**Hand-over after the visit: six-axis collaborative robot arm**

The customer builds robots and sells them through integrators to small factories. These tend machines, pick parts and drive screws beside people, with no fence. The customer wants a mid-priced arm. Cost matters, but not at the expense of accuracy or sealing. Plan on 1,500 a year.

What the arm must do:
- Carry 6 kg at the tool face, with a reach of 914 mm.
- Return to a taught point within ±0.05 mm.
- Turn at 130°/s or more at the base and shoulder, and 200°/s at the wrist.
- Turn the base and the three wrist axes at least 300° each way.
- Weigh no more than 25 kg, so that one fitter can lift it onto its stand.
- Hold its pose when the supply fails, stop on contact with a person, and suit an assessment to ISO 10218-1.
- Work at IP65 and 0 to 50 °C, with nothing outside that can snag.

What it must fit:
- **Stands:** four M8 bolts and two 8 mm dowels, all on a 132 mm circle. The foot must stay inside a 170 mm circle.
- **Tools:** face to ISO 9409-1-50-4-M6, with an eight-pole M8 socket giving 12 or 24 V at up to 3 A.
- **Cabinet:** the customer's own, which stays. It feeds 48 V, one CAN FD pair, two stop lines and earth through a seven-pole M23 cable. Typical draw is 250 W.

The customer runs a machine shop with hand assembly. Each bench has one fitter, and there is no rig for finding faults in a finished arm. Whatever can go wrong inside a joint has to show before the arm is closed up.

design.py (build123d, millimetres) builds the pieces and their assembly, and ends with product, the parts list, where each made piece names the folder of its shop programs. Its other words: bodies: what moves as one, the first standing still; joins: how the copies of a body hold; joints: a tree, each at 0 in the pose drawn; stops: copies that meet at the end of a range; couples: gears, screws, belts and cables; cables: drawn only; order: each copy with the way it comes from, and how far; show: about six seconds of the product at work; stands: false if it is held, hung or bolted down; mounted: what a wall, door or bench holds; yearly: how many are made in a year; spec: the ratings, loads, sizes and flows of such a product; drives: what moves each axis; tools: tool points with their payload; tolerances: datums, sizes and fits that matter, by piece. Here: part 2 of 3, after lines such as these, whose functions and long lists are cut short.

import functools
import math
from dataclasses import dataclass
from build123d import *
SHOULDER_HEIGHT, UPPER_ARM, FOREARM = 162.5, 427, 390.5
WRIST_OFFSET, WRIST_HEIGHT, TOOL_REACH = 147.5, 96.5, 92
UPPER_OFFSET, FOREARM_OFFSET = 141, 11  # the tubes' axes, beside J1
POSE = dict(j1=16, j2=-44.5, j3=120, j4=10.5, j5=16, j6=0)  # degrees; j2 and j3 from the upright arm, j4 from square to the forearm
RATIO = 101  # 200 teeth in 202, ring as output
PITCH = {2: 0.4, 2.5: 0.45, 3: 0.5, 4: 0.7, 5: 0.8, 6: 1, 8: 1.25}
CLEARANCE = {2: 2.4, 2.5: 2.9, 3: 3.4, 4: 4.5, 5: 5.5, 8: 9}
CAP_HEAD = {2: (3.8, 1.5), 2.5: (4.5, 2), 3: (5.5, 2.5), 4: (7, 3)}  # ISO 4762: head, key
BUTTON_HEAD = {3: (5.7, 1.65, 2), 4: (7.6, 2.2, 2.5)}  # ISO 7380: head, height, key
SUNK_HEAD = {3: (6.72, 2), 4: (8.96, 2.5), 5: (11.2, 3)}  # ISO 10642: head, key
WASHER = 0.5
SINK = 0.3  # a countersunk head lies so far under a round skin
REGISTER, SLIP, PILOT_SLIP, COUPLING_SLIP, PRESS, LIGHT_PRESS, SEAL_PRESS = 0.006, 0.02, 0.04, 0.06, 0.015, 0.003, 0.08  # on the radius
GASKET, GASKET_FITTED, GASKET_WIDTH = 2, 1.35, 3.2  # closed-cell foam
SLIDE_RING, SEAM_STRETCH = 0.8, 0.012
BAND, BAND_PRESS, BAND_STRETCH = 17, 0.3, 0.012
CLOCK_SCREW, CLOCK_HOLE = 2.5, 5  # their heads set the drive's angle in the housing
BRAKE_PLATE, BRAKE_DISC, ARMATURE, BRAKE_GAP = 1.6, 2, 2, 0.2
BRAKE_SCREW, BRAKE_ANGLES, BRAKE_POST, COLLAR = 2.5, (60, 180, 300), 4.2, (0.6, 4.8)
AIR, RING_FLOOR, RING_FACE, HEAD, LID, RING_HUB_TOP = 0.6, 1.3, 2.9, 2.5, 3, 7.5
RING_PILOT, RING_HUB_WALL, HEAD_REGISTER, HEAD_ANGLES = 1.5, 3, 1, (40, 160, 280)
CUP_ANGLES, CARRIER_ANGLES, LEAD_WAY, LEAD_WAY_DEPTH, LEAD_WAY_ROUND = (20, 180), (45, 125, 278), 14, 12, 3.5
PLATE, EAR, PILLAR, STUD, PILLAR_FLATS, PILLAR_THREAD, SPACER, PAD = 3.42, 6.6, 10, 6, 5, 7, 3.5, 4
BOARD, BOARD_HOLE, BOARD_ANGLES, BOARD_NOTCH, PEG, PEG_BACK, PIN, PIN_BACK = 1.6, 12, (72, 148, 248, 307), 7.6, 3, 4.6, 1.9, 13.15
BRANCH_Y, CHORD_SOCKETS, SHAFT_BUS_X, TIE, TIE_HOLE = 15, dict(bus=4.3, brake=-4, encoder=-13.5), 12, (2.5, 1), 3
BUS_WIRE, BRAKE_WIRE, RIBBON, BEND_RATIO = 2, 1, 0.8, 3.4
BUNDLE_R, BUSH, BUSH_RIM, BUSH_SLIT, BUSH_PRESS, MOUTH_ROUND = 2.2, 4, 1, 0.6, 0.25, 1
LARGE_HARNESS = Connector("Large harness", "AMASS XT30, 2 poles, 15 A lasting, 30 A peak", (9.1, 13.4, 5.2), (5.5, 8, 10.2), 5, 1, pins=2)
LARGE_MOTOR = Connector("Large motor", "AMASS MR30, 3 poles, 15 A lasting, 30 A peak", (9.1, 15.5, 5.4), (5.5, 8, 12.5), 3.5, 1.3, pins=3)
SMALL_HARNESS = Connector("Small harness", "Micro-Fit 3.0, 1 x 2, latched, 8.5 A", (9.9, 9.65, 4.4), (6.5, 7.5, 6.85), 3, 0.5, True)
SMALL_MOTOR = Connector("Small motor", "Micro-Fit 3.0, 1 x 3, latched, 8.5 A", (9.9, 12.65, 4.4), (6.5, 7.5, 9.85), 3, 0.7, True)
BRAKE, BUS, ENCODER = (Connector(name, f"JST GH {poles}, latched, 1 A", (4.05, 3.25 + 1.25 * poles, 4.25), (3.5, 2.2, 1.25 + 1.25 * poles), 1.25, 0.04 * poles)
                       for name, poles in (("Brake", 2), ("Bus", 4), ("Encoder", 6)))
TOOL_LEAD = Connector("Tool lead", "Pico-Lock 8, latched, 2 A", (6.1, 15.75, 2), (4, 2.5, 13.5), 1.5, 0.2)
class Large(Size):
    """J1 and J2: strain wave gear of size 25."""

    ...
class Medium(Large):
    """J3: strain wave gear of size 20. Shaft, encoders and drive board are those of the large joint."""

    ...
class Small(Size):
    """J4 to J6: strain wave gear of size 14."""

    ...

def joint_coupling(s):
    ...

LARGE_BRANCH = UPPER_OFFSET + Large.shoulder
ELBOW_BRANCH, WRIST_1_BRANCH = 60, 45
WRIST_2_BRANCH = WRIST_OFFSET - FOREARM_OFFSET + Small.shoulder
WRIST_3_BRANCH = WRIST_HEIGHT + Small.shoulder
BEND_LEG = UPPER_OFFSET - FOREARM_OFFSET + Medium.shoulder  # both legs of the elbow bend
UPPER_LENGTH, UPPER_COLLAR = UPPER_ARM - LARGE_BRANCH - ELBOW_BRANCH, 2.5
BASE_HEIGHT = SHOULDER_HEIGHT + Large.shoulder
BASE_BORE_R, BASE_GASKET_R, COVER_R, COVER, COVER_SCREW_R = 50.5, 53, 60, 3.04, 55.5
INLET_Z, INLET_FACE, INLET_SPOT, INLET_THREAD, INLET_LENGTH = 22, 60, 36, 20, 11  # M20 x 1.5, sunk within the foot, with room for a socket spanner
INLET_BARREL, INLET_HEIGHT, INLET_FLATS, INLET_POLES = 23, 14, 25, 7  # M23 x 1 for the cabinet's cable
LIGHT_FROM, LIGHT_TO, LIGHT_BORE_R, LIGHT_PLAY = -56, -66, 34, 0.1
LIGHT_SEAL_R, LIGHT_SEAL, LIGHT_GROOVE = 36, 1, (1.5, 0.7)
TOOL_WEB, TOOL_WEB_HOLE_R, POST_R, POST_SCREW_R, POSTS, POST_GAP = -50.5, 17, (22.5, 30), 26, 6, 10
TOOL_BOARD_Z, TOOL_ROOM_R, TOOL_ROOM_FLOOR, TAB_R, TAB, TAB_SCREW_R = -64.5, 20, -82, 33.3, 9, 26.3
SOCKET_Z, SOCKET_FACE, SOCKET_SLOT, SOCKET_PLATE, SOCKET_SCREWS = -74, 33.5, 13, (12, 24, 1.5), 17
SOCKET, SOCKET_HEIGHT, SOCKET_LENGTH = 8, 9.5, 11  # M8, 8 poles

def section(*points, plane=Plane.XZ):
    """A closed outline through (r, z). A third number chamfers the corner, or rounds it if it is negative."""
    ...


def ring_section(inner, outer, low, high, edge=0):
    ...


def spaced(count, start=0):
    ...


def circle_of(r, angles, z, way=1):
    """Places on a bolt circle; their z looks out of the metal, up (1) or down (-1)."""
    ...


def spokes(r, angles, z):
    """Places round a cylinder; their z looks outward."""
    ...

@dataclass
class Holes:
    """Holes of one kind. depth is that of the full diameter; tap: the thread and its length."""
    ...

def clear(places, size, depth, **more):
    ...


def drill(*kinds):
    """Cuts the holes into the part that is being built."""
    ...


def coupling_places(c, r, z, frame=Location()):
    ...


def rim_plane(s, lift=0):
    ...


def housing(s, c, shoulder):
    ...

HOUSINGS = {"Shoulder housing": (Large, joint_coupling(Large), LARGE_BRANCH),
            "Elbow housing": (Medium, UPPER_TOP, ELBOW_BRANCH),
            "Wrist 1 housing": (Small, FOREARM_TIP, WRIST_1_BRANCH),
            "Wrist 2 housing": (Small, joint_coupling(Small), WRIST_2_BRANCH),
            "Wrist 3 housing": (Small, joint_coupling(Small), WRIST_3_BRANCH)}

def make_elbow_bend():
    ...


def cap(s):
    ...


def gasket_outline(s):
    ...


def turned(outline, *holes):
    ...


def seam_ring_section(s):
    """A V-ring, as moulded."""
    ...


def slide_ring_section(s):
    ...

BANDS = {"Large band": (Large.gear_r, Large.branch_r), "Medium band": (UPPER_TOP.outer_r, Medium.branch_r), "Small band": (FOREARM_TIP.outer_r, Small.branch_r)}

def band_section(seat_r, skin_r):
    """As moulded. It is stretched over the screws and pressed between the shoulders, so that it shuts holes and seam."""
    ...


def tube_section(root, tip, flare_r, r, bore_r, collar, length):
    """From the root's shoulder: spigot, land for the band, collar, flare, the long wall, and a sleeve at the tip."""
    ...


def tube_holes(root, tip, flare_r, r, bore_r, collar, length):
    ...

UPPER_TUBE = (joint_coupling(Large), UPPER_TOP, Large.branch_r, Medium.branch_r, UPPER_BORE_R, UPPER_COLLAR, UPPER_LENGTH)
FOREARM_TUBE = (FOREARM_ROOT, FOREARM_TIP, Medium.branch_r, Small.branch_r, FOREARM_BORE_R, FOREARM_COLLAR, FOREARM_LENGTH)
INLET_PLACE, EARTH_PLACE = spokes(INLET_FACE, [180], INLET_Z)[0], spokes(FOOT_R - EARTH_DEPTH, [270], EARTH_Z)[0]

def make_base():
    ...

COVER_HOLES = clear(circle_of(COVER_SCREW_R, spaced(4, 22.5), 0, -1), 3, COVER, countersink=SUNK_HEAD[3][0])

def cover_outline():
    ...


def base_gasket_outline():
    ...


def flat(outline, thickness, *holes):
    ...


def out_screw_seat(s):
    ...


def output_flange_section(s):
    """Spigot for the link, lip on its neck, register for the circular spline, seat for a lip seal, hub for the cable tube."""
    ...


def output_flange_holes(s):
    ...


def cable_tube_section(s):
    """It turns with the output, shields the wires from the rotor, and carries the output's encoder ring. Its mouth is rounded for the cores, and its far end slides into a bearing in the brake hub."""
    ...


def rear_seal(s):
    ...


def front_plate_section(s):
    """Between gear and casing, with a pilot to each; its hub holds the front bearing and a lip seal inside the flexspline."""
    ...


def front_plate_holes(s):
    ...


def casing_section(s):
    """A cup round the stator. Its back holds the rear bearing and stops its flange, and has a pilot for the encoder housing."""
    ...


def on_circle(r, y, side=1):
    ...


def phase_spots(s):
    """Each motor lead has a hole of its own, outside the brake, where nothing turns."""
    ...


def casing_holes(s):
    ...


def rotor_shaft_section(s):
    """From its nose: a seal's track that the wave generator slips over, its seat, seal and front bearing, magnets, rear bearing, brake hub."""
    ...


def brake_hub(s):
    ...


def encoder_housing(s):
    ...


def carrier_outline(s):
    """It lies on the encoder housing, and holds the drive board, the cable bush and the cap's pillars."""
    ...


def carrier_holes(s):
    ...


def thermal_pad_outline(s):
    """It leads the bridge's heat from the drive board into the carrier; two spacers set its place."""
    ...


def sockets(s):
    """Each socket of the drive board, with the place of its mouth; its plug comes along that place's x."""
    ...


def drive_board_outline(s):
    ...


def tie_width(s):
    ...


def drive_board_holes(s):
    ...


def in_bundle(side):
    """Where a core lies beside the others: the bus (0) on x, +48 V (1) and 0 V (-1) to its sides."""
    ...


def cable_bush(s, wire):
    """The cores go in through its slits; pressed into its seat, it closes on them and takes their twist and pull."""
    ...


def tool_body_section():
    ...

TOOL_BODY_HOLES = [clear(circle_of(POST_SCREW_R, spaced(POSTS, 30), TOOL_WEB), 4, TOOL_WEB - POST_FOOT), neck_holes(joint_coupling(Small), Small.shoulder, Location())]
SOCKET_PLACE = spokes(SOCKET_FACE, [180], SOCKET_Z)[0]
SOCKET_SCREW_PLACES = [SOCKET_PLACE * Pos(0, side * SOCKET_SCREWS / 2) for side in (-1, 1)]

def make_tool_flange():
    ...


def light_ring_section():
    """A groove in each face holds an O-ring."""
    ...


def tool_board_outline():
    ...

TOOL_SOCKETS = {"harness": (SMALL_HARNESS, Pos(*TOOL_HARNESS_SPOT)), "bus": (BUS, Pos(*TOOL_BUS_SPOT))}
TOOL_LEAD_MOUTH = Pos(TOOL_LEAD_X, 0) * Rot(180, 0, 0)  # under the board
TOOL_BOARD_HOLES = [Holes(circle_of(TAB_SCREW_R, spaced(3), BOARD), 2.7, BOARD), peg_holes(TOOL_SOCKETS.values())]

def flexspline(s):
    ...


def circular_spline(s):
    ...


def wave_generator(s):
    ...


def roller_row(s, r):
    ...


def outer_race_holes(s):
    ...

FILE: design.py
def inner_race_holes(s):
    return [Holes(circle_of(s.out_screw_r, spaced(s.out_screws), s.ring_top, -1), s.out_screw[0], 11, tap=(s.out_screw[0], 11))]


def outer_race(s):
    foot, r = s.ring_top + 0.5, s.gear_r - SLIP
    return turned(section((s.race_r, foot), *roller_row(s, s.race_r), (s.race_r, s.bearing_top), (r, s.bearing_top), (r, foot, 0.5)), *outer_race_holes(s))


def inner_race(s):
    r, bore, top = s.race_r - 0.06, s.spline_r + 1, s.bearing_top - 0.7
    return turned(section((bore, s.ring_top), (r, s.ring_top), *roller_row(s, r), (r, top), (bore, top)), *inner_race_holes(s))


def stator(s):
    bore, coil_in, coil_out = s.gap_r + 0.4, s.gap_r + 1.4, s.stator_r - 1.6
    with BuildPart() as part:
        revolve(ring_section(coil_in, coil_out, s.stack_foot - s.winding, s.stack_top + s.winding, -s.winding / 2), Axis.Z)
        with PolarLocations(s.stator_r, 12):  # twelve coils
            Box(2 * s.stator_r - 2 * s.gap_r, 1, 4 * s.stack, mode=Mode.SUBTRACT)
        revolve(ring_section(bore, s.stator_r - SLIP, s.stack_foot, s.stack_top), Axis.Z)
    return part.part


def magnet_rotor(s):
    with BuildPart() as part:
        revolve(ring_section(s.magnet_seat_r, s.gap_r, s.stack_foot, s.stack_top), Axis.Z)
        with PolarLocations(s.gap_r, 10):  # ten magnets
            Box(4, 1, 4 * s.stack, mode=Mode.SUBTRACT)
    return part.part


def bearing_ring(sizes, outer, flange=None):
    """The row of balls is drawn as a ridge of the outer ring that runs in the inner ring's groove."""
    bore, outside, width = sizes[0] / 2, sizes[1] / 2, sizes[2]
    groove, back = (outside - bore) / 6, outside if outer else bore
    land = bore + 0.32 * (outside - bore) + 0.2 * outer
    foot = [(back, flange[1]), (flange[0] / 2, flange[1]), (flange[0] / 2, 0, 0.3)] if flange else [(back, 0, 0.3)]
    return turned(section(*foot, (land, 0, 0.3), (land, width / 2 - groove), (land - groove, width / 2), (land, width / 2 + groove), (land, width, 0.3), (back, width, 0.3)))


def lip_seal(s, shaft_r, outside):
    r, height = outside / 2 + SEAL_PRESS, s.seal[1]
    return turned(section((shaft_r + 0.5, 0), (r, 0, 0.3), (r, height), (r - 0.9, height), (r - 0.9, 1), (shaft_r + 1.3, 1), (shaft_r + 1, height - 0.6), (shaft_r - 0.15, height - 1)))


def wave_spring(s):
    return turned(ring_section(s.seat_r - 2.4, s.seat_r - 0.2, 0, s.spring_room))


ARMATURE_FOOT = BRAKE_PLATE + BRAKE_DISC
MAGNET_FOOT = ARMATURE_FOOT + ARMATURE + BRAKE_GAP


def brake_magnet(s):
    """Magnet and friction plate, joined by three posts. Springs in the magnet press armature and disc on the plate, and its coil draws the armature back."""
    with BuildPart() as part:
        revolve(ring_section(s.collar_r + 0.5, s.brake_r, 0, BRAKE_PLATE), Axis.Z)
        with Locations(*circle_of(s.brake_screw_r, BRAKE_ANGLES, 0)):
            Cylinder(BRAKE_POST / 2, s.brake_height, align=(Align.CENTER, Align.CENTER, Align.MIN))
        revolve(ring_section(s.hub_r + AIR, s.brake_r, MAGNET_FOOT, s.brake_height), Axis.Z)
        drill(clear(circle_of(s.brake_screw_r, BRAKE_ANGLES, s.brake_height), BRAKE_SCREW, s.brake_height, counterbore=(5, BRAKE_SCREW)))
    return part.part


def brake_armature(s):
    with BuildPart() as part:
        revolve(ring_section(s.collar_r + 0.5, s.brake_r, ARMATURE_FOOT, ARMATURE_FOOT + ARMATURE), Axis.Z)
        with BuildSketch():  # the posts guide it
            with Locations(*circle_of(s.brake_screw_r + 5, BRAKE_ANGLES, 0)):
                SlotCenterToCenter(10, BRAKE_POST + 0.1)
        extrude(amount=s.brake_height, mode=Mode.SUBTRACT)
    return part.part


def brake_disc(s):
    with BuildSketch() as eye:
        Circle(s.collar_r + 0.2)
        Rectangle(s.flats + 0.1, s.flats + 0.1, mode=Mode.INTERSECT)
    with BuildPart() as part:
        revolve(ring_section(0, s.brake_screw_r - BRAKE_POST / 2 - 0.4, BRAKE_PLATE, ARMATURE_FOOT), Axis.Z)
        extrude(eye.sketch, s.brake_height, mode=Mode.SUBTRACT)
    return part.part


def motor_encoder_ring(s):
    """A dish; the output's ring lies within its rim, and its pilot shuts the cable tube's bearing in."""
    pilot, rim, foot = s.tube_bearing[1] / 2 - SLIP, s.output_ring_r + AIR, AIR - RING_PILOT
    return turned(section((pilot - 1.2, foot), (pilot, foot, 0.3), (pilot, AIR), (s.motor_ring_r, AIR), (s.motor_ring_r, RING_FACE), (rim, RING_FACE), (rim, RING_FLOOR), (pilot - 1.2, RING_FLOOR)))


def set_screw_hole(s):
    return Holes(spokes(s.ring_hub_r, [0], (RING_FACE + RING_HUB_TOP) / 2), 2, RING_HUB_WALL + 0.2, tap=(2, RING_HUB_WALL + 0.2))


def output_encoder_ring(s):
    """It is slid along the cable tube until it is flush with the motor's ring, and a set screw holds it there."""
    foot = RING_FLOOR + AIR
    return turned(section((s.tube_r, foot), (s.output_ring_r, foot), (s.output_ring_r, RING_FACE), (s.ring_hub_r, RING_FACE), (s.ring_hub_r, RING_HUB_TOP), (s.tube_r, RING_HUB_TOP)), set_screw_hole(s))


def read_head(s):
    return turned(ring_section(s.ring_hub_r + AIR, s.head_r, 0, HEAD), clear(circle_of(s.head_screw_r, HEAD_ANGLES, 0, -1), 2, HEAD))


def make_standoff():
    with BuildPart() as part:
        with BuildSketch():
            RegularPolygon(PILLAR_FLATS / 2, 6, major_radius=False, rotation=30)
        extrude(amount=PILLAR)
        Cylinder(1.5, STUD, align=(Align.CENTER, Align.CENTER, Align.MAX))
        with Locations((0, 0, PILLAR)):
            Hole(1.5, PILLAR_THREAD)
    return part.part


def make_spacer():
    return turned(ring_section(1.6, 2.75, 0, SPACER))


def washer(bore, outside):
    return turned(ring_section(bore / 2, outside / 2, 0, WASHER))


def cable_tie(s):
    """Through the board and round the branch's supply cores, which it holds at the height of their plug"""
    (width, strap), span, top = TIE, tie_width(s), BOARD + (s.harness.size[2] + s.wire) / 2
    with BuildPart() as part:
        with BuildSketch(Plane.YZ):
            with Locations((0, top / 2)):
                RectangleRounded(span + 2 * strap, top + 2 * strap, strap)
                Rectangle(span, top, mode=Mode.SUBTRACT)
        extrude(amount=width / 2, both=True)
        with Locations((0, span / 2, top)):
            Box(width + 2, 3.5, 3, align=(Align.CENTER, Align.MIN, Align.CENTER))
    return part.part


def screw(head, size, length, key, top, socket):
    """head: its outline from the shank to the top."""
    tip = 0.12 * size
    with BuildPart() as part:
        revolve(section((0, -length), (size / 2, -length, tip), *head, (0, top)), Axis.Z)
        with BuildSketch(Plane.XY.offset(top)):
            RegularPolygon(key / 2, 6, major_radius=False)
        extrude(amount=-socket, mode=Mode.SUBTRACT)
    return part.part


def cap_screw(size, length):
    head, key = CAP_HEAD[size]
    return screw([(size / 2, 0), (head / 2, 0), (head / 2, size, size / 12)], size, length, key, size, 0.55 * size)


def button_screw(size, length):
    head, height, key = BUTTON_HEAD[size]
    return screw([(size / 2, 0), (head / 2, 0), (head / 2, 0.15 * height), (head * 0.4, 0.7 * height, -height), (key * 0.6, height)], size, length, key, height, 0.6 * height)


def sunk_screw(size, length):
    head, key = SUNK_HEAD[size]
    return screw([(size / 2, (size - head) / 2), (head / 2, 0)], size, length, key, 0, 0.44 * size)


def set_screw(size, length):
    return screw([(size / 2, 0)], size, length, 0.45 * size, 0, 0.55 * size)


def make_light_ring_seal():
    with BuildPart() as part:
        Torus(LIGHT_SEAL_R, LIGHT_SEAL / 2)
    return part.part


def round_socket(tail, length, barrel, height, pins):
    """The barrel of a socket in a wall, with its tail behind the wall's face."""
    with BuildPart() as part:
        revolve(section((0, -length), (tail / 2, -length), (tail / 2, 0), *[(barrel / 2, 0)] * (barrel != tail), (barrel / 2, height, 0.4), (barrel * 0.4, height), (barrel * 0.4, height - 1), (0, height - 1)), Axis.Z)
        with Locations((0, 0, height - 1)):
            with PolarLocations(barrel * 0.25, pins - 1):
                Hole(barrel / 20, 4)
            Hole(barrel / 20, 4)
    return part.part


def make_base_socket():
    with BuildPart() as part:
        add(round_socket(INLET_THREAD, INLET_LENGTH, INLET_BARREL, INLET_HEIGHT, INLET_POLES))
        with BuildSketch():
            RegularPolygon(INLET_FLATS / 2, 6, major_radius=False, rotation=30)
        extrude(amount=4)
    return part.part


def make_tool_socket():
    width, length, thickness = SOCKET_PLATE
    with BuildPart() as part:
        add(round_socket(SOCKET, SOCKET_LENGTH, SOCKET, SOCKET_HEIGHT, 8))
        with BuildSketch():
            SlotOverall(length, width, rotation=90)
            with GridLocations(0, SOCKET_SCREWS, 1, 2):
                Circle(CLEARANCE[2.5] / 2, mode=Mode.SUBTRACT)
        extrude(amount=thickness)
    return part.part


def plug_nose(c, grip=0):
    """Two cut corners key it."""
    height = c.size[2]
    with BuildPart() as part:
        with BuildSketch(Plane.YZ) as outline:
            with Locations((0, height / 2)):
                Rectangle(c.plug[2] - 0.8 - 2 * grip, 0.6 * height - 2 * grip)
            chamfer(outline.vertices().group_by(Axis.Y)[0], height / 6)
        extrude(amount=-c.plug[0])
    return part.part


def board_socket(c):
    """It lies on the board, its mouth at x = 0."""
    with BuildPart() as part:
        Box(*c.size, align=(Align.MAX, Align.CENTER, Align.MIN))
        add(plug_nose(c, PRESS), mode=Mode.SUBTRACT)
        if c.pegged:
            with Locations((-PEG_BACK, 0, 0)):
                Cylinder(PEG / 2 - 0.1, BOARD + 1.4, align=(Align.CENTER, Align.CENTER, Align.MAX))
    return part.part


def wire_plug(c):
    (_, out, width), height = c.plug, c.size[2]
    with BuildPart() as part:
        with Locations((0, 0, height / 2)):
            Box(out, width, height - 0.6, align=(Align.MIN, Align.CENTER, Align.CENTER))
        if c.pegged:
            with Locations((0, 0, height - 0.3)):
                Box(out - 2, 3, 1.5, align=(Align.MIN, Align.CENTER, Align.MIN))  # latch
        add(plug_nose(c))
    return part.part


# ---------------------------------------------------------------- the made pieces, size by size
def make_base_cover():
    return flat(cover_outline(), COVER, COVER_HOLES)


def make_shoulder_housing():
    return housing(*HOUSINGS["Shoulder housing"])


def make_elbow_housing():
    return housing(*HOUSINGS["Elbow housing"])


def make_wrist_1_housing():
    return housing(*HOUSINGS["Wrist 1 housing"])


def make_wrist_2_housing():
    return housing(*HOUSINGS["Wrist 2 housing"])


def make_wrist_3_housing():
    return housing(*HOUSINGS["Wrist 3 housing"])


def make_upper_tube():
    return turned(tube_section(*UPPER_TUBE), *tube_holes(*UPPER_TUBE))


def make_forearm_tube():
    return turned(tube_section(*FOREARM_TUBE), *tube_holes(*FOREARM_TUBE))


def make_tool_body():
    return turned(tool_body_section(), *TOOL_BODY_HOLES)


def make_light_ring():
    return turned(light_ring_section())


def make_large_cap():
    return cap(Large)


def make_large_cap_gasket():
    return flat(gasket_outline(Large), GASKET)


def make_large_seam_ring():
    return turned(seam_ring_section(Large))


def make_large_slide_ring():
    return turned(slide_ring_section(Large))


def make_large_band():
    return turned(band_section(*BANDS["Large band"]))


def make_large_output_flange():
    return turned(output_flange_section(Large), *output_flange_holes(Large))


def make_large_front_plate():
    return turned(front_plate_section(Large), *front_plate_holes(Large))


def make_large_motor_casing():
    return turned(casing_section(Large), *casing_holes(Large))


def make_large_encoder_housing():
    return encoder_housing(Large)


def make_large_carrier():
    return flat(carrier_outline(Large), PLATE, *carrier_holes(Large))


def make_large_cable_bush():
    return cable_bush(Large, Large.wire)


def make_medium_cap():
    return cap(Medium)


def make_medium_cap_gasket():
    return flat(gasket_outline(Medium), GASKET)


def make_medium_seam_ring():
    return turned(seam_ring_section(Medium))


def make_medium_slide_ring():
    return turned(slide_ring_section(Medium))


def make_medium_band():
    return turned(band_section(*BANDS["Medium band"]))


def make_medium_output_flange():
    return turned(output_flange_section(Medium), *output_flange_holes(Medium))


def make_medium_front_plate():
    return turned(front_plate_section(Medium), *front_plate_holes(Medium))


def make_medium_motor_casing():
    return turned(casing_section(Medium), *casing_holes(Medium))


def make_medium_encoder_housing():
    return encoder_housing(Medium)


def make_medium_carrier():
    return flat(carrier_outline(Medium), PLATE, *carrier_holes(Medium))


def make_medium_cable_bush():
    return cable_bush(Medium, Small.wire)


def make_small_cap():
    return cap(Small)


def make_small_cap_gasket():
    return flat(gasket_outline(Small), GASKET)


def make_small_seam_ring():
    return turned(seam_ring_section(Small))


def make_small_slide_ring():
    return turned(slide_ring_section(Small))


def make_small_band():
    return turned(band_section(*BANDS["Small band"]))


def make_small_output_flange():
    return turned(output_flange_section(Small), *output_flange_holes(Small))


def make_small_front_plate():
    return turned(front_plate_section(Small), *front_plate_holes(Small))


def make_small_motor_casing():
    return turned(casing_section(Small), *casing_holes(Small))


def make_small_encoder_housing():
    return encoder_housing(Small)


def make_small_carrier():
    return flat(carrier_outline(Small), PLATE, *carrier_holes(Small))


def make_small_cable_bush():
    return cable_bush(Small, Small.wire)


def make_large_rotor_shaft():
    return turned(rotor_shaft_section(Large))


def make_large_cable_tube():
    return turned(cable_tube_section(Large))


def make_large_brake_hub():
    return brake_hub(Large)


def make_large_thermal_pad():
    return flat(thermal_pad_outline(Large), PAD)


def make_large_drive_board():
    return flat(drive_board_outline(Large), BOARD, *drive_board_holes(Large))


def make_small_rotor_shaft():
    return turned(rotor_shaft_section(Small))


def make_small_cable_tube():
    return turned(cable_tube_section(Small))


def make_small_brake_hub():
    return brake_hub(Small)


def make_small_thermal_pad():
    return flat(thermal_pad_outline(Small), PAD)


def make_small_drive_board():
    return flat(drive_board_outline(Small), BOARD, *drive_board_holes(Small))


def make_base_gasket():
    return flat(base_gasket_outline(), GASKET)


def make_tool_board():
    return flat(tool_board_outline(), BOARD, *TOOL_BOARD_HOLES)


# ---------------------------------------------------------------- where the joints stand
def frame(origin, x, z):
    return Location(Plane(origin, x, z))


BASE_FRAME = Rot(0, 0, -POSE["j1"])
UPPER_FRAME = Pos(0, 0, SHOULDER_HEIGHT) * Rot(0, POSE["j2"], 0)
FOREARM_FRAME = UPPER_FRAME * Pos(0, 0, UPPER_ARM) * Rot(0, POSE["j3"], 0)
WRIST_FRAME = FOREARM_FRAME * Pos(0, WRIST_OFFSET, FOREARM) * Rot(0, POSE["j4"] - 90, 0)
HAND_FRAME = WRIST_FRAME * Pos(0, 0, WRIST_HEIGHT) * Rot(0, 0, POSE["j5"])
BEND_FRAME = FOREARM_FRAME * frame((0, FOREARM_OFFSET, 0), (0, 0, 1), (0, 1, 0))
UPPER_TUBE_FRAME = UPPER_FRAME * Pos(0, UPPER_OFFSET, LARGE_BRANCH)
FOREARM_TUBE_FRAME = FOREARM_FRAME * Pos(0, FOREARM_OFFSET, BEND_LEG)


@dataclass
class Axle:
    """A joint. housing and output are frames on its axis: one on the housing, one on the link at its output."""

    name: str
    size: type
    housing: Location
    output: Location
    housing_body: str
    output_body: str
    speed: float
    carries_housing: bool  # the housing is on the link that this joint moves
    bundle_angle: float = 0  # of the cores in the cable tube's mouth, so that they run on without crossing

    @property
    def mouth(self):
        return self.output * Pos(0, 0, self.size.tube_mouth) * Rot(0, 0, self.bundle_angle)


AXLES = [Axle("J1 base", Large, frame((0, 0, SHOULDER_HEIGHT), (0, 1, 0), (0, 0, 1)), BASE_FRAME * Pos(0, 0, SHOULDER_HEIGHT), "shoulder", "base", 150, True),
         Axle("J2 shoulder", Large, UPPER_FRAME * frame((0, UPPER_OFFSET, 0), (0, 0, 1), (0, 1, 0)), frame((0, UPPER_OFFSET, SHOULDER_HEIGHT), (0, 0, 1), (0, 1, 0)), "upper arm", "shoulder", 150, True, 180),
         Axle("J3 elbow", Medium, UPPER_FRAME * frame((0, UPPER_OFFSET, UPPER_ARM), (0, 0, -1), (0, 1, 0)), BEND_FRAME * Pos(0, 0, UPPER_OFFSET - FOREARM_OFFSET), "upper arm", "forearm", 180, False),
         Axle("J4 wrist 1", Small, FOREARM_FRAME * frame((0, FOREARM_OFFSET, FOREARM), (0, 0, -1), (0, -1, 0)), WRIST_FRAME * frame((0, FOREARM_OFFSET - WRIST_OFFSET, 0), (0, 0, -1), (0, -1, 0)), "forearm", "wrist 1", 230, False, 180),
         Axle("J5 wrist 2", Small, WRIST_FRAME * frame((0, 0, 0), (0, -1, 0), (0, 0, -1)), HAND_FRAME * frame((0, 0, -WRIST_HEIGHT), (-1, 0, 0), (0, 0, -1)), "wrist 1", "wrist 2", 230, False, 180),
         Axle("J6 wrist 3", Small, HAND_FRAME * frame((0, 0, 0), (0, 0, -1), (-1, 0, 0)), HAND_FRAME * frame((0, 0, 0), (0, 0, -1), (-1, 0, 0)) * Rot(0, 0, POSE["j6"]), "wrist 2", "tool", 230, False, -90)]
J1, J2, J3, J4, J5, J6 = AXLES

# ---------------------------------------------------------------- the parts list: each copy with its body, its joins and its step
places, bodies, joins, joints, couples, drives, stops = {}, {"base": []}, [], [], [], [], []


def fit(piece, body, *where):
    """Enters copies of a piece, and gives their names."""
    names = []
    for place in where:
        places.setdefault(piece, []).append(place)
        names.append(f"{piece}-{len(places[piece])}")
    bodies.setdefault(body, []).extend(names)
    return names


def at(place, x=0, y=0, z=0):
    return [round(v, 4) for v in (place * Pos(x, y, z)).position]


def way(place, x=0, y=0, z=1):
    return [round(v, 6) for v in ((place * Pos(x, y, z)).position - place.position).normalized()]


def put(copies, place, side=1, travel=40):
    return {"put": copies, "from": way(place, z=side), "travel": travel}


def group(name, steps, place, side=1, travel=60):
    return [{"group": name, "steps": steps}, put([f"@{name}"], place, side, travel)]


def join(kind, copies, other):
    joins.extend([copy, other[0], kind] for copy in copies)


def screws(kind, size, body, place, seats, note=", thread lock"):
    return fit(f"{kind} screw M{size[0]}x{size[1]}{note}", body, *(place * seat for seat in seats))


def radial_screws(c, body, place, z):
    seats = coupling_places(c, c.outer_r - SINK, z)
    return [put([copy], place * seat, travel=c.screw[1] + 5) for copy, seat in zip(screws("Countersunk", c.screw, body, place, seats), seats)]

def drive(a):
    """The steps that build a joint's drive on the bench, where it is tried as a whole: motor, gear, brake, output flange and encoders."""
    s, f, o, fixed, out, spin, latch = a.size, a.housing, a.output, a.housing_body, a.output_body, f"{a.name} rotor", f"{a.name} brake"
    up = lambda z: f * Pos(0, 0, z)
    plate = fit(f"{s.name} front plate", fixed, f)
    seal = fit(f"{s.kit} rear lip seal", fixed, up(rear_seal(s) + s.seal[1]) * Rot(180, 0, 0))
    outer = fit(f"{s.kit} rotor bearing outer", fixed, up(s.front_bearing)) + fit(f"{s.kit} flanged bearing outer", fixed, up(s.rear_bearing))
    inner = fit(f"{s.kit} rotor bearing inner", spin, up(s.front_bearing)) + fit(f"{s.kit} flanged bearing inner", spin, up(s.rear_bearing))
    shaft, magnets = fit(f"{s.kit} rotor shaft", spin, f), fit(f"{s.name} motor rotor", spin, f)
    casing, coils = fit(f"{s.name} motor casing", fixed, f), fit(f"{s.name} motor stator", fixed, f)
    preload = fit(f"{s.kit} wave spring", fixed, up(s.hub_foot))
    hat, cam = fit(f"{s.name} flexspline", fixed, f), fit(f"{s.name} wave generator", spin, f)
    ring = fit(f"{s.name} circular spline", out, o)
    gear = hat + cam + ring + fit(f"{s.name} crossed roller outer", fixed, f) + fit(f"{s.name} crossed roller inner", out, o)
    clocks = screws("Cap", (CLOCK_SCREW, s.clock_length), fixed, f, circle_of(s.gear_screw_r, s.clock_angles, s.ledge))
    flange, tube = fit(f"{s.name} output flange", out, o), fit(f"{s.kit} cable tube", out, o)
    nose_seal = fit(f"{s.kit} front lip seal", out, o * Pos(0, 0, s.gear_face - s.seal[1]))
    out_screws = screws("Cap", s.out_screw, out, o, circle_of(s.out_screw_r, spaced(s.out_screws), out_screw_seat(s), -1))
    hub = fit(f"{s.kit} brake hub", spin, f)
    steady = fit(f"{s.kit} tube bearing outer", spin, up(s.tube_seat)) + fit(f"{s.kit} tube bearing inner", out, up(s.tube_seat))
    magnet, armature, disc = (fit(f"{s.name} brake {part}", body, up(s.back)) for part, body in (("magnet", fixed), ("armature", latch), ("disc", spin)))
    brake_screws = screws("Cap", (BRAKE_SCREW, s.brake_screw), fixed, f, circle_of(s.brake_screw_r, BRAKE_ANGLES, s.brake_top - BRAKE_SCREW))
    ring_place = o * Pos(0, 0, s.brake_top)
    motor_ring, output_ring = fit(f"{s.kit} motor encoder ring", spin, up(s.brake_top)), fit(f"{s.kit} output encoder ring", out, ring_place)
    set_seats = set_screw_hole(s).places
    ring_screw = screws("Set", (2, RING_HUB_WALL), out, ring_place, set_seats)
    cup, head = fit(f"{s.name} encoder housing", fixed, f), fit(f"{s.kit} encoder read head", fixed, up(s.head_foot))
    head_screws = screws("Cap", (2, 5), fixed, f, circle_of(s.head_screw_r, HEAD_ANGLES, s.head_foot, -1))
    cup_screws = screws("Cap", (3, s.cup_screw), fixed, f, circle_of(s.cup_screw_r, CUP_ANGLES, s.carrier))
    bush = fit(f"{s.name} cable bush", out, a.mouth * Rot(180, 0, 0)) if a is J6 else []  # the tool board has no cable tie
    for copies, other in ((seal, plate), (inner + cam + hub, shaft), (steady[:1], hub), (nose_seal + tube, flange), (bush, tube)):
        join("press", copies, other)
    for copies, other in ((magnets, shaft), (coils, casing), (motor_ring, hub)):
        join("glue", copies, other)

    axis, parent, child = way(f), *((out, fixed) if a.carries_housing else (fixed, out))
    joints.append({"name": a.name, "type": "hinge", "on": parent, "moves": child, "at": at(f), "axis": axis, "range": [-360, 360], "after": {latch: BRAKE_GAP}})
    joints.append({"name": spin, "type": "hinge", "on": fixed, "moves": spin, "at": at(f), "axis": axis})
    joints.append({"name": latch, "type": "slide", "on": fixed, "moves": latch, "at": at(up(s.back + ARMATURE_FOOT)), "axis": axis, "range": [0, BRAKE_GAP], "holds_by": armature + magnet})
    stops.extend({"joint": latch, "at": end, "between": armature + other} for end, other in ((0, disc), (BRAKE_GAP, magnet)))
    couples.append({"follows": spin, "drive": a.name, "ratio": -RATIO if a.carries_housing else RATIO, "between": cam + (hat if a.carries_housing else ring), "unit": True})
    drives.append({"joint": a.name, "by": coils + magnets, "rated": s.rated, "peak": s.peak, "speed": a.speed, "brake": True})
    return [{"put": plate}, put(seal, f, -1),
            *group(f"{a.name} shaft", [{"put": shaft}, put(magnets, f, travel=60), put([outer[0], inner[0]], f, -1, 60), put([outer[1], inner[1]], f)], f),
            *group(f"{a.name} stator", [{"put": casing}, put(preload, f, -1, 50), put(coils, f, -1)], f, travel=70),
            put(gear, f, -1, 60), put(clocks, f, travel=60), put(hub, f), put(steady, f), put(magnet + armature + disc, f), put(brake_screws, f), put(motor_ring, f),
            *group(f"{a.name} output", [{"put": flange}, put(nose_seal, f), put(tube, f, -1, 130)], f, -1, 130), put(out_screws, f, -1),
            put(output_ring, f), put(ring_screw, ring_place * set_seats[0], travel=10),
            *group(f"{a.name} encoder", [{"put": cup}, put(head, f, -1), put(head_screws, f, -1)], f), put(cup_screws, f), *(put([copy], f, -1, 15) for copy in bush)]


def couple(a, side):
    """The drive goes into the neck of the link at its output; seam ring and slide ring follow over it."""
    s, o = a.size, a.output
    steps = group(f"{a.name} drive", drive(a), o, travel=40) + radial_screws(joint_coupling(s), a.output_body, o, s.shoulder + s.neck / 2)
    ring = fit(f"{s.name} seam ring", a.output_body, o * Pos(0, 0, s.shoulder))
    join("press", ring, side)  # stretched on
    return steps + [put(ring, o, travel=130), put(fit(f"{s.name} slide ring", a.housing_body, a.housing * Pos(0, 0, s.end - SLIDE_RING)), o, travel=130)]


def plugged(c, body, place, board):
    socket, plug = fit(f"{c.name} socket", body, place), fit(f"{c.name} plug", body, place)
    join("solder", socket, board)
    join("press", plug, socket)  # it is held by its contacts or its latch
    return put(socket, place, travel=15), {"put": plug, "from": way(place, 1, 0, 0), "travel": c.plug[0] + 0.5}


def close(a, casting):
    """With the housing over the drive: gear screws, carrier, drive board, plugs, cap."""
    s, f, body = a.size, a.housing, a.housing_body
    up, on = lambda z: f * Pos(0, 0, z), lambda r, angles, z: (f * place for place in circle_of(r, angles, z))
    gear_screws = screws("Cap", s.gear_screw, body, f, circle_of(s.gear_screw_r, spaced(s.screws), s.ledge_top))
    carrier, pillars = fit(f"{s.name} carrier", body, up(s.carrier)), fit(f"Standoff M3x{PILLAR}", body, *on(s.cap_screw_r, s.cap_angles, s.carrier_top))
    carrier_screws = screws("Countersunk", (3, s.carrier_screw), body, f, circle_of(s.cup_screw_r, CARRIER_ANGLES, s.carrier_top))
    bush, spacers = fit(f"{s.name} cable bush", body, up(s.carrier_top)), fit("Spacer", body, *on(s.board_screw_r, BOARD_ANGLES, s.carrier_top))
    pad, board, top = fit(f"{s.kit} thermal pad", body, up(s.carrier_top + (SPACER - PAD) / 2)), fit(f"{s.kit} drive board", body, up(s.board)), s.board + BOARD
    soldered, plugs = zip(*(plugged(c, body, up(top) * mouth, board) for c, mouth in sockets(s).values()))
    tie = fit(f"{s.kit} cable tie", body, f * Pos(s.tie_x, BRANCH_Y, s.board))
    gasket = fit(f"{s.name} cap gasket", body, f * Location(rim_plane(s)))
    join("press", bush, carrier)
    join("tie", tie, board)
    join("glue", gasket, casting)  # it is self-adhesive, and stays on the rim when the cap comes off
    return [put(gear_screws, f, travel=90), *group(f"{a.name} carrier", [{"put": carrier}, put(pillars, f)], f), put(carrier_screws, f), put(bush, f), put(spacers, f), put(pad, f),
            *group(f"{a.name} board", [{"put": board}, *soldered], f), put(screws("Button", (3, 8), body, f, circle_of(s.board_screw_r, BOARD_ANGLES, top)), f),
            *plugs, {"put": tie, "in_place": "tied"}, put(gasket, f, travel=60), put(fit(f"{s.name} cap", body, f), f, travel=60),
            put(fit("Sealing washer", body, *on(s.cap_screw_r, s.cap_angles, s.cap_seat)), f),
            put(screws("Cap", (3, 8), body, f, circle_of(s.cap_screw_r, s.cap_angles, s.cap_seat + WASHER), note=", stainless"), f)]


def banded(piece, body, place, seat):
    band = fit(piece, body, place * Pos(0, 0, -BAND_PRESS))
    join("press", band, seat)  # stretched on
    return {"put": band, "in_place": "opened"}  # it is a closed ring, stretched over the tube or housing and let into its groove


def tube_link(piece, body, place, sizes, root_band, tip_band, root_casting, casting):
    """A tube goes into the neck before it, the next housing into the tube, and a band is stretched over each ring of screws."""
    root, tip, length = sizes[0], sizes[1], sizes[-1]
    tube = fit(piece, body, place)
    return [put(tube, place), *radial_screws(root, body, place, root.length / 2), banded(root_band, body, place, root_casting),
            put(casting, place), *radial_screws(tip, body, place, length - tip.length / 2), banded(tip_band, body, place * Pos(0, 0, length - BAND), tube)]


def tool_end():
    o, up, side = J6.output, lambda z: J6.output * Pos(0, 0, z), J6.output * SOCKET_PLACE
    flange, board = fit("Tool flange", "tool", o), fit("Tool board", "tool", up(TOOL_BOARD_Z))
    soldered, plugs = zip(*(plugged(c, "tool", up(TOOL_BOARD_Z + BOARD) * mouth, board) for c, mouth in TOOL_SOCKETS.values()))
    lead = plugged(TOOL_LEAD, "tool", up(TOOL_BOARD_Z) * TOOL_LEAD_MOUTH, board)  # plugged in before the board is laid down
    socket_screws = screws("Cap", (2.5, 6), "tool", o, [place * Pos(0, 0, SOCKET_PLATE[2]) for place in SOCKET_SCREW_PLACES], note=", stainless, thread lock")
    ring = fit("Light ring", "tool", up(LIGHT_TO + LIGHT_PLAY))
    squeeze = (LIGHT_PLAY + LIGHT_GROOVE[1]) / 2
    seals, body = fit("Light ring seal", "tool", up(LIGHT_TO + squeeze), up(LIGHT_FROM - squeeze)), fit("Tool body", "tool", o)
    return body, [{"put": flange}, put(fit("Tool socket", "tool", side), side), put(socket_screws, side), *group("tool board", [{"put": board}, *soldered, *lead], o),
                  put(screws("Cap", (2.5, 6), "tool", o, circle_of(TAB_SCREW_R, spaced(3), TOOL_BOARD_Z + BOARD)), o), *plugs,
                  put(seals[:1], o), put(ring, o), put(seals[1:], o), put(body, o), put(screws("Cap", (4, 12), "tool", o, circle_of(POST_SCREW_R, spaced(POSTS, 30), TOOL_WEB)), o)]


def from_the_output(a, steps, link):
    """The link with the drive on it is built aside, and slides into the housing that waits on the arm."""
    return group(f"{a.name} link", steps + couple(a, link), a.housing, -1, 130) + close(a, castings[a.name])


base = fit("Base", "base", BASE_FRAME)
castings = {a.name: fit(piece, a.housing_body, a.housing) for a, piece in zip(AXLES, ("Shoulder housing", *HOUSINGS))}
housing_1, housing_2, housing_3, housing_4, housing_5, housing_6 = castings.values()
order = [{"put": base}, put(fit("Base socket", "base", BASE_FRAME * INLET_PLACE), BASE_FRAME * INLET_PLACE),
         put(screws("Button", (4, 6), "base", BASE_FRAME, [EARTH_PLACE], note=""), BASE_FRAME * EARTH_PLACE), *couple(J1, base)]
order += [put(housing_1, J1.housing, travel=130), *close(J1, housing_1),
          put(fit("Base gasket", "base", BASE_FRAME * Pos(0, 0, 0.3 + COVER + (GASKET_FITTED - GASKET) / 2)), BASE_FRAME, -1), put(fit("Base cover", "base", BASE_FRAME * Pos(0, 0, 0.3)), BASE_FRAME, -1),
          put(screws("Countersunk", (3, 8), "base", BASE_FRAME, circle_of(COVER_SCREW_R, spaced(4, 22.5), 0.3, -1)), BASE_FRAME, -1), *couple(J2, housing_1)]
order += [put(housing_2, J2.housing, travel=130), *close(J2, housing_2),
          *tube_link("Upper tube", "upper arm", UPPER_TUBE_FRAME, UPPER_TUBE, "Large band", "Medium band", housing_2, housing_3)]
bend = fit("Elbow bend", "forearm", BEND_FRAME)
order += from_the_output(J3, [{"put": bend}], bend)
order += tube_link("Forearm tube", "forearm", FOREARM_TUBE_FRAME, FOREARM_TUBE, "Medium band", "Small band", bend, housing_4)
order += from_the_output(J4, [{"put": housing_5}], housing_5) + from_the_output(J5, [{"put": housing_6}], housing_6)
tool_body, tool_steps = tool_end()
order += from_the_output(J6, tool_steps, tool_body)

# ---------------------------------------------------------------- wires
CORES = (("red rubber", 1), ("black rubber", -1), ("green rubber", 0))  # +48 V, 0 V, bus; the side each runs on
TWIST_WAVES, TOOL_RIBBON = 4, 1


def run(body, place, corners, d):
    """Points along straight runs through the corners, with a bend of full radius at each."""
    corners, points = [Vector(c) for c in corners], []
    ways = [(b - a).normalized() for a, b in zip(corners, corners[1:])]
    points.append((corners[0], ways[0]))
    for corner, before, after in zip(corners[1:], ways, ways[1:]):
        reach = BEND_RATIO * d * math.tan(math.radians(before.get_angle(after)) / 2)
        points += [(corner - before * reach, before), (corner + after * reach, after)]
    points.append((corners[-1], ways[-1]))
    return [[body, at(place, *p), way(place, *w)] for k, (p, w) in enumerate(points) if k == 0 or (p - points[k - 1][0]).length > 0.2]


def backwards(points):
    return [[body, point, [-v for v in heading]] for body, point, heading in points[::-1]]


def plug_back(socket, board_top, side=0):
    """Where a core leaves its plug; side counts half pitches."""
    c, mouth = socket
    return (mouth * Pos(c.plug[1], side * c.pitch / 2, board_top + c.size[2] / 2)).position


def down_the_shaft(a, side, d):
    """From the board's inner plug to the bush in the carrier, and down the cable tube to its mouth. The waves are the slack for a turn each way."""
    s, spot, turn = a.size, in_bundle(side), (a.housing.inverse() * a.mouth).orientation.Z
    start, low = plug_back(sockets(s)["shaft" if side else "shaft bus"], s.board + BOARD, side), s.tube_mouth + BUSH
    points = run(a.housing_body, a.housing, [start, (spot.X, spot.Y, start.Z), (spot.X, spot.Y, s.carrier_top - BUSH)], d)
    for k in range(1, TWIST_WAVES + 1):
        share = k / (TWIST_WAVES + 1)
        wave = spot.rotate(Axis.Z, share * turn) + ((-1) ** k * 0.15 * s.tube_bore, 0, s.carrier + share * (low - s.carrier))
        points.append([a.housing_body if share < 0.5 else a.output_body, at(a.housing, *wave), way(a.housing, z=-1)])
    return points + run(a.output_body, a.mouth, [spot + (0, 0, BUSH), spot - (0, 0, BUSH_RIM)], d)


def into_the_branch(a, side, d, reach):
    """From the board's outer plug through the cable tie, down past the drive, through the window, and onto the branch's axis."""
    s, (u, v, _) = a.size, in_bundle(side)
    start = plug_back(sockets(s)["branch" if side else "bus"], s.board + BOARD, side)
    x, (wall, high, low) = on_circle(s.drop_r, start.Y).X, (s.r + 1.7, s.back + 8 - 2 * side, s.back - 4 - 2 * side) if side else (s.r + 0.2, s.back - 1, s.back - 10)
    return run(a.housing_body, a.housing, [start, (x, start.Y, start.Z), (x, start.Y, high), (wall, v, low), (wall, v, -u), (reach, v, -u)], d)


def to_the_tool(side, d):
    """A loop over the tool board lets it be plugged in before the tool end is screwed on."""
    start = (J6.output.inverse() * J6.mouth * Pos(in_bundle(side) - (0, 0, BUSH_RIM))).position
    end = plug_back(TOOL_SOCKETS["harness" if side else "bus"], TOOL_BOARD_Z + BOARD, side)
    level, far = start.Z - BEND_RATIO * d - (2.3 if side < 0 else 0.1), max(end.X, start.X + BEND_RATIO * d) + BEND_RATIO * d + (2.1 if side > 0 else 0.1)
    return run("tool", J6.output, [start, (start.X, start.Y, level), (far, start.Y, level), (far, end.Y, end.Z), end], d)[1:]


def harness(side, thick, thin):
    """The seven sections of one core, from the base's socket to the tool board."""
    u, v, _ = in_bundle(side)
    inlet = run("base", BASE_FRAME, [(INLET_LENGTH - INLET_FACE, v, INLET_Z - u), (u, v, INLET_Z - u), (u, v, BASE_HEIGHT / 2)], thick)
    crossing = [["upper arm", at(UPPER_TUBE_FRAME, 0, 3 + 2 * side if side else -4, UPPER_LENGTH / 2), way(UPPER_TUBE_FRAME)]]
    knee_run = run("forearm", BEND_FRAME, [(u, v, BEND_LEG / 2), (u, v, u), (BEND_LEG, v, u)], thin)
    return [(thick, inlet + backwards(down_the_shaft(J1, side, thick))),
            (thick, into_the_branch(J1, side, thick, LARGE_BRANCH)[:-1] + backwards(down_the_shaft(J2, side, thick))),
            (thick, into_the_branch(J2, side, thick, LARGE_BRANCH) + crossing + backwards(into_the_branch(J3, side, thick, ELBOW_BRANCH))),
            (thin, down_the_shaft(J3, side, thin) + knee_run + backwards(into_the_branch(J4, side, thin, WRIST_1_BRANCH + 5))),
            (thin, down_the_shaft(J4, side, thin) + backwards(into_the_branch(J5, side, thin, WRIST_2_BRANCH)[:-1])),
            (thin, down_the_shaft(J5, side, thin) + backwards(into_the_branch(J6, side, thin, WRIST_3_BRANCH)[:-1])),
            (thin, down_the_shaft(J6, side, thin) + to_the_tool(side, thin))]


def joint_leads(a):
    """Three motor phases, the brake's twin lead and the encoders' ribbon."""
    s, f, body, top = a.size, a.housing, a.housing_body, a.size.board + BOARD
    for side, spot, colour in zip((2, 0, -2), phase_spots(s), ("yellow", "blue", "brown")):
        start = plug_back(sockets(s)["motor"], top, side)
        yield s.wire, f"{colour} rubber", run(body, f, [start, (spot.X, spot.Y, start.Z), (spot.X, spot.Y, s.stack_top + s.winding / 2 + 1)], s.wire)
    for use, d, finish, r, z in (("brake", BRAKE_WIRE, "orange rubber", s.brake_r, s.brake_top - 1.5), ("encoder", RIBBON, "white plastic", s.head_r, s.head_foot + 0.7)):
        start = plug_back(sockets(s)[use], top)
        spot = on_circle(s.drop_r, start.Y)
        yield d, finish, run(body, f, [start, spot + (0, 0, start.Z), spot + (0, 0, z), spot * (r / s.drop_r) + (0, 0, z)], d)


def tool_lead():
    """From the tool socket across the room and back to its plug, so that the board can be lifted out while plugged in."""
    end = plug_back((TOOL_LEAD, Pos(0, 0, TOOL_BOARD_Z) * TOOL_LEAD_MOUTH), 0)
    far = end.X + BEND_RATIO * TOOL_RIBBON + 1
    return run("tool", J6.output, [(SOCKET_LENGTH - SOCKET_FACE, 0, SOCKET_Z), (far, 0, SOCKET_Z), (far, 0, end.Z), end], TOOL_RIBBON)


def copies(piece, shape):
    return [place * shape for place in places[piece]]


if __name__ == "__main__":
    assembly = Compound(children=[
        *copies("Base", make_base()),  # Base
        *copies("Base cover", make_base_cover()),  # Base cover
        *copies("Shoulder housing", make_shoulder_housing()),  # Shoulder housing
        *copies("Elbow housing", make_elbow_housing()),  # Elbow housing
        *copies("Wrist 1 housing", make_wrist_1_housing()),  # Wrist 1 housing
        *copies("Wrist 2 housing", make_wrist_2_housing()),  # Wrist 2 housing
        *copies("Wrist 3 housing", make_wrist_3_housing()),  # Wrist 3 housing
        *copies("Elbow bend", make_elbow_bend()),  # Elbow bend
        *copies("Upper tube", make_upper_tube()),  # Upper tube
        *copies("Forearm tube", make_forearm_tube()),  # Forearm tube
        *copies("Tool body", make_tool_body()),  # Tool body
        *copies("Tool flange", make_tool_flange()),  # Tool flange
        *copies("Light ring", make_light_ring()),  # Light ring
        *copies("Large cap", make_large_cap()),  # Large cap
        *copies("Large cap gasket", make_large_cap_gasket()),  # Large cap gasket
        *copies("Large seam ring", make_large_seam_ring()),  # Large seam ring
        *copies("Large slide ring", make_large_slide_ring()),  # Large slide ring
        *copies("Large band", make_large_band()),  # Large band
        *copies("Large output flange", make_large_output_flange()),  # Large output flange
        *copies("Large front plate", make_large_front_plate()),  # Large front plate
        *copies("Large motor casing", make_large_motor_casing()),  # Large motor casing
        *copies("Large encoder housing", make_large_encoder_housing()),  # Large encoder housing
        *copies("Large carrier", make_large_carrier()),  # Large carrier
        *copies("Large cable bush", make_large_cable_bush()),  # Large cable bush
        *copies("Medium cap", make_medium_cap()),  # Medium cap
        *copies("Medium cap gasket", make_medium_cap_gasket()),  # Medium cap gasket
        *copies("Medium seam ring", make_medium_seam_ring()),  # Medium seam ring
        *copies("Medium slide ring", make_medium_slide_ring()),  # Medium slide ring
        *copies("Medium band", make_medium_band()),  # Medium band
        *copies("Medium output flange", make_medium_output_flange()),  # Medium output flange
        *copies("Medium front plate", make_medium_front_plate()),  # Medium front plate
        *copies("Medium motor casing", make_medium_motor_casing()),  # Medium motor casing
        *copies("Medium encoder housing", make_medium_encoder_housing()),  # Medium encoder housing
        *copies("Medium carrier", make_medium_carrier()),  # Medium carrier
        *copies("Medium cable bush", make_medium_cable_bush()),  # Medium cable bush
        *copies("Small cap", make_small_cap()),  # Small cap
        *copies("Small cap gasket", make_small_cap_gasket()),  # Small cap gasket
        *copies("Small seam ring", make_small_seam_ring()),  # Small seam ring
        *copies("Small slide ring", make_small_slide_ring()),  # Small slide ring
        *copies("Small band", make_small_band()),  # Small band
        *copies("Small output flange", make_small_output_flange()),  # Small output flange
        *copies("Small front plate", make_small_front_plate()),  # Small front plate
        *copies("Small motor casing", make_small_motor_casing()),  # Small motor casing
        *copies("Small encoder housing", make_small_encoder_housing()),  # Small encoder housing
        *copies("Small carrier", make_small_carrier()),  # Small carrier
        *copies("Small cable bush", make_small_cable_bush()),  # Small cable bush
        *copies("Large rotor shaft", make_large_rotor_shaft()),  # Large rotor shaft
        *copies("Large cable tube", make_large_cable_tube()),  # Large cable tube
        *copies("Large brake hub", make_large_brake_hub()),  # Large brake hub
        *copies("Large thermal pad", make_large_thermal_pad()),  # Large thermal pad
        *copies("Large drive board", make_large_drive_board()),  # Large drive board
        *copies("Small rotor shaft", make_small_rotor_shaft()),  # Small rotor shaft
        *copies("Small cable tube", make_small_cable_tube()),  # Small cable tube
        *copies("Small brake hub", make_small_brake_hub()),  # Small brake hub
        *copies("Small thermal pad", make_small_thermal_pad()),  # Small thermal pad
        *copies("Small drive board", make_small_drive_board()),  # Small drive board
        *copies("Base gasket", make_base_gasket()),  # Base gasket
        *copies("Tool board", make_tool_board()),  # Tool board
        *copies("Large flexspline", flexspline(Large)),  # Large flexspline
        *copies("Large circular spline", circular_spline(Large)),  # Large circular spline
        *copies("Large wave generator", wave_generator(Large)),  # Large wave generator
        *copies("Large crossed roller outer", outer_race(Large)),  # Large crossed roller outer
        *copies("Large crossed roller inner", inner_race(Large)),  # Large crossed roller inner
        *copies("Large motor stator", stator(Large)),  # Large motor stator
        *copies("Large motor rotor", magnet_rotor(Large)),  # Large motor rotor
        *copies("Large brake magnet", brake_magnet(Large)),  # Large brake magnet
        *copies("Large brake armature", brake_armature(Large)),  # Large brake armature
        *copies("Large brake disc", brake_disc(Large)),  # Large brake disc
        *copies("Medium flexspline", flexspline(Medium)),  # Medium flexspline
        *copies("Medium circular spline", circular_spline(Medium)),  # Medium circular spline
        *copies("Medium wave generator", wave_generator(Medium)),  # Medium wave generator
        *copies("Medium crossed roller outer", outer_race(Medium)),  # Medium crossed roller outer
        *copies("Medium crossed roller inner", inner_race(Medium)),  # Medium crossed roller inner
        *copies("Medium motor stator", stator(Medium)),  # Medium motor stator
        *copies("Medium motor rotor", magnet_rotor(Medium)),  # Medium motor rotor
        *copies("Medium brake magnet", brake_magnet(Medium)),  # Medium brake magnet
        *copies("Medium brake armature", brake_armature(Medium)),  # Medium brake armature
        *copies("Medium brake disc", brake_disc(Medium)),  # Medium brake disc
        *copies("Small flexspline", flexspline(Small)),  # Small flexspline
        *copies("Small circular spline", circular_spline(Small)),  # Small circular spline
        *copies("Small wave generator", wave_generator(Small)),  # Small wave generator
        *copies("Small crossed roller outer", outer_race(Small)),  # Small crossed roller outer
        *copies("Small crossed roller inner", inner_race(Small)),  # Small crossed roller inner
        *copies("Small motor stator", stator(Small)),  # Small motor stator
        *copies("Small motor rotor", magnet_rotor(Small)),  # Small motor rotor
        *copies("Small brake magnet", brake_magnet(Small)),  # Small brake magnet
        *copies("Small brake armature", brake_armature(Small)),  # Small brake armature
        *copies("Small brake disc", brake_disc(Small)),  # Small brake disc
        *copies("Large rotor bearing outer", bearing_ring(Large.bearing, outer=True)),  # Large rotor bearing outer
        *copies("Large rotor bearing inner", bearing_ring(Large.bearing, outer=False)),  # Large rotor bearing inner
        *copies("Large flanged bearing outer", bearing_ring(Large.bearing, outer=True, flange=Large.bearing_flange)),  # Large flanged bearing outer
        *copies("Large flanged bearing inner", bearing_ring(Large.bearing, outer=False)),  # Large flanged bearing inner
        *copies("Large tube bearing outer", bearing_ring(Large.tube_bearing, outer=True)),  # Large tube bearing outer
        *copies("Large tube bearing inner", bearing_ring(Large.tube_bearing, outer=False)),  # Large tube bearing inner
        *copies("Large rear lip seal", lip_seal(Large, Large.journal_r, Large.seal[0])),  # Large rear lip seal
        *copies("Large front lip seal", lip_seal(Large, Large.shaft_r, Large.nose_seal)),  # Large front lip seal
        *copies("Large wave spring", wave_spring(Large)),  # Large wave spring
        *copies("Large motor encoder ring", motor_encoder_ring(Large)),  # Large motor encoder ring
        *copies("Large output encoder ring", output_encoder_ring(Large)),  # Large output encoder ring
        *copies("Large encoder read head", read_head(Large)),  # Large encoder read head
        *copies("Large cable tie", cable_tie(Large)),  # Large cable tie
        *copies("Small rotor bearing outer", bearing_ring(Small.bearing, outer=True)),  # Small rotor bearing outer
        *copies("Small rotor bearing inner", bearing_ring(Small.bearing, outer=False)),  # Small rotor bearing inner
        *copies("Small flanged bearing outer", bearing_ring(Small.bearing, outer=True, flange=Small.bearing_flange)),  # Small flanged bearing outer
        *copies("Small flanged bearing inner", bearing_ring(Small.bearing, outer=False)),  # Small flanged bearing inner
        *copies("Small tube bearing outer", bearing_ring(Small.tube_bearing, outer=True)),  # Small tube bearing outer
        *copies("Small tube bearing inner", bearing_ring(Small.tube_bearing, outer=False)),  # Small tube bearing inner
        *copies("Small rear lip seal", lip_seal(Small, Small.journal_r, Small.seal[0])),  # Small rear lip seal
        *copies("Small front lip seal", lip_seal(Small, Small.shaft_r, Small.nose_seal)),  # Small front lip seal
        *copies("Small wave spring", wave_spring(Small)),  # Small wave spring
        *copies("Small motor encoder ring", motor_encoder_ring(Small)),  # Small motor encoder ring
        *copies("Small output encoder ring", output_encoder_ring(Small)),  # Small output encoder ring
        *copies("Small encoder read head", read_head(Small)),  # Small encoder read head
        *copies("Small cable tie", cable_tie(Small)),  # Small cable tie
        *copies("Spacer", make_spacer()),  # Spacer
        *copies("Sealing washer", washer(3.2, 6)),  # Sealing washer
        *copies("Light ring seal", make_light_ring_seal()),  # Light ring seal
        *copies("Base socket", make_base_socket()),  # Base socket
        *copies("Tool socket", make_tool_socket()),  # Tool socket
        *copies("Large harness socket", board_socket(LARGE_HARNESS)),  # Large harness socket
        *copies("Large harness plug", wire_plug(LARGE_HARNESS)),  # Large harness plug
        *copies("Large motor socket", board_socket(LARGE_MOTOR)),  # Large motor socket
        *copies("Large motor plug", wire_plug(LARGE_MOTOR)),  # Large motor plug
        *copies("Small harness socket", board_socket(SMALL_HARNESS)),  # Small harness socket
        *copies("Small harness plug", wire_plug(SMALL_HARNESS)),  # Small harness plug
        *copies("Small motor socket", board_socket(SMALL_MOTOR)),  # Small motor socket
        *copies("Small motor plug", wire_plug(SMALL_MOTOR)),  # Small motor plug
        *copies("Brake socket", board_socket(BRAKE)),  # Brake socket
        *copies("Brake plug", wire_plug(BRAKE)),  # Brake plug
        *copies("Bus socket", board_socket(BUS)),  # Bus socket
        *copies("Bus plug", wire_plug(BUS)),  # Bus plug
        *copies("Encoder socket", board_socket(ENCODER)),  # Encoder socket
        *copies("Encoder plug", wire_plug(ENCODER)),  # Encoder plug
        *copies("Tool lead socket", board_socket(TOOL_LEAD)),  # Tool lead socket
        *copies("Tool lead plug", wire_plug(TOOL_LEAD)),  # Tool lead plug
        *copies("Button screw M3x8, thread lock", button_screw(3, 8)),  # Button screw M3x8, thread lock
        *copies("Button screw M4x6", button_screw(4, 6)),  # Button screw M4x6
        *copies("Cap screw M2.5x12, thread lock", cap_screw(2.5, 12)),  # Cap screw M2.5x12, thread lock
        *copies("Cap screw M2.5x16, thread lock", cap_screw(2.5, 16)),  # Cap screw M2.5x16, thread lock
        *copies("Cap screw M2.5x20, thread lock", cap_screw(2.5, 20)),  # Cap screw M2.5x20, thread lock
        *copies("Cap screw M2.5x6, stainless, thread lock", cap_screw(2.5, 6)),  # Cap screw M2.5x6, stainless, thread lock
        *copies("Cap screw M2.5x6, thread lock", cap_screw(2.5, 6)),  # Cap screw M2.5x6, thread lock
        *copies("Cap screw M2x5, thread lock", cap_screw(2, 5)),  # Cap screw M2x5, thread lock
        *copies("Cap screw M3x16, thread lock", cap_screw(3, 16)),  # Cap screw M3x16, thread lock
        *copies("Cap screw M3x20, thread lock", cap_screw(3, 20)),  # Cap screw M3x20, thread lock
        *copies("Cap screw M3x25, thread lock", cap_screw(3, 25)),  # Cap screw M3x25, thread lock
        *copies("Cap screw M3x30, thread lock", cap_screw(3, 30)),  # Cap screw M3x30, thread lock
        *copies("Cap screw M3x8, stainless", cap_screw(3, 8)),  # Cap screw M3x8, stainless
        *copies("Cap screw M4x12, thread lock", cap_screw(4, 12)),  # Cap screw M4x12, thread lock
        *copies("Cap screw M4x25, thread lock", cap_screw(4, 25)),  # Cap screw M4x25, thread lock
        *copies("Countersunk screw M3x8, thread lock", sunk_screw(3, 8)),  # Countersunk screw M3x8, thread lock
        *copies("Countersunk screw M3x30, thread lock", sunk_screw(3, 30)),  # Countersunk screw M3x30, thread lock
        *copies("Countersunk screw M3x35, thread lock", sunk_screw(3, 35)),  # Countersunk screw M3x35, thread lock
        *copies("Countersunk screw M4x10, thread lock", sunk_screw(4, 10)),  # Countersunk screw M4x10, thread lock
        *copies("Countersunk screw M4x12, thread lock", sunk_screw(4, 12)),  # Countersunk screw M4x12, thread lock
        *copies("Countersunk screw M5x12, thread lock", sunk_screw(5, 12)),  # Countersunk screw M5x12, thread lock
        *copies("Set screw M2x3, thread lock", set_screw(2, 3)),  # Set screw M2x3, thread lock
        *copies("Standoff M3x10", make_standoff()),  # Standoff M3x10
    ])


def made(names, material, finish):
    return {name: {"folder": name.lower().replace(" ", "_"), "material": material, "finish": finish} for name in names}


def sized(*kinds, sizes=(Large, Medium, Small)):
    return [f"{s.name} {kind}" for s in sizes for kind in kinds]


def bought(name, material, finish, grams, **more):
    return {"bought": name, "material": material, "finish": finish, "grams": grams, **more}


def thread(male, d, start, end, pitch=None):
    return {"male": male, "d": d, "pitch": pitch or PITCH[d], "from": start, "to": end}


def threads_of(holes):
    return [thread(False, h.tap[0], at(place), at(place, z=-h.tap[1])) for h in holes for place in h.places]


KITS, WHITE, BLUE = (Large, Small), "#eeeeec", "#23286e"
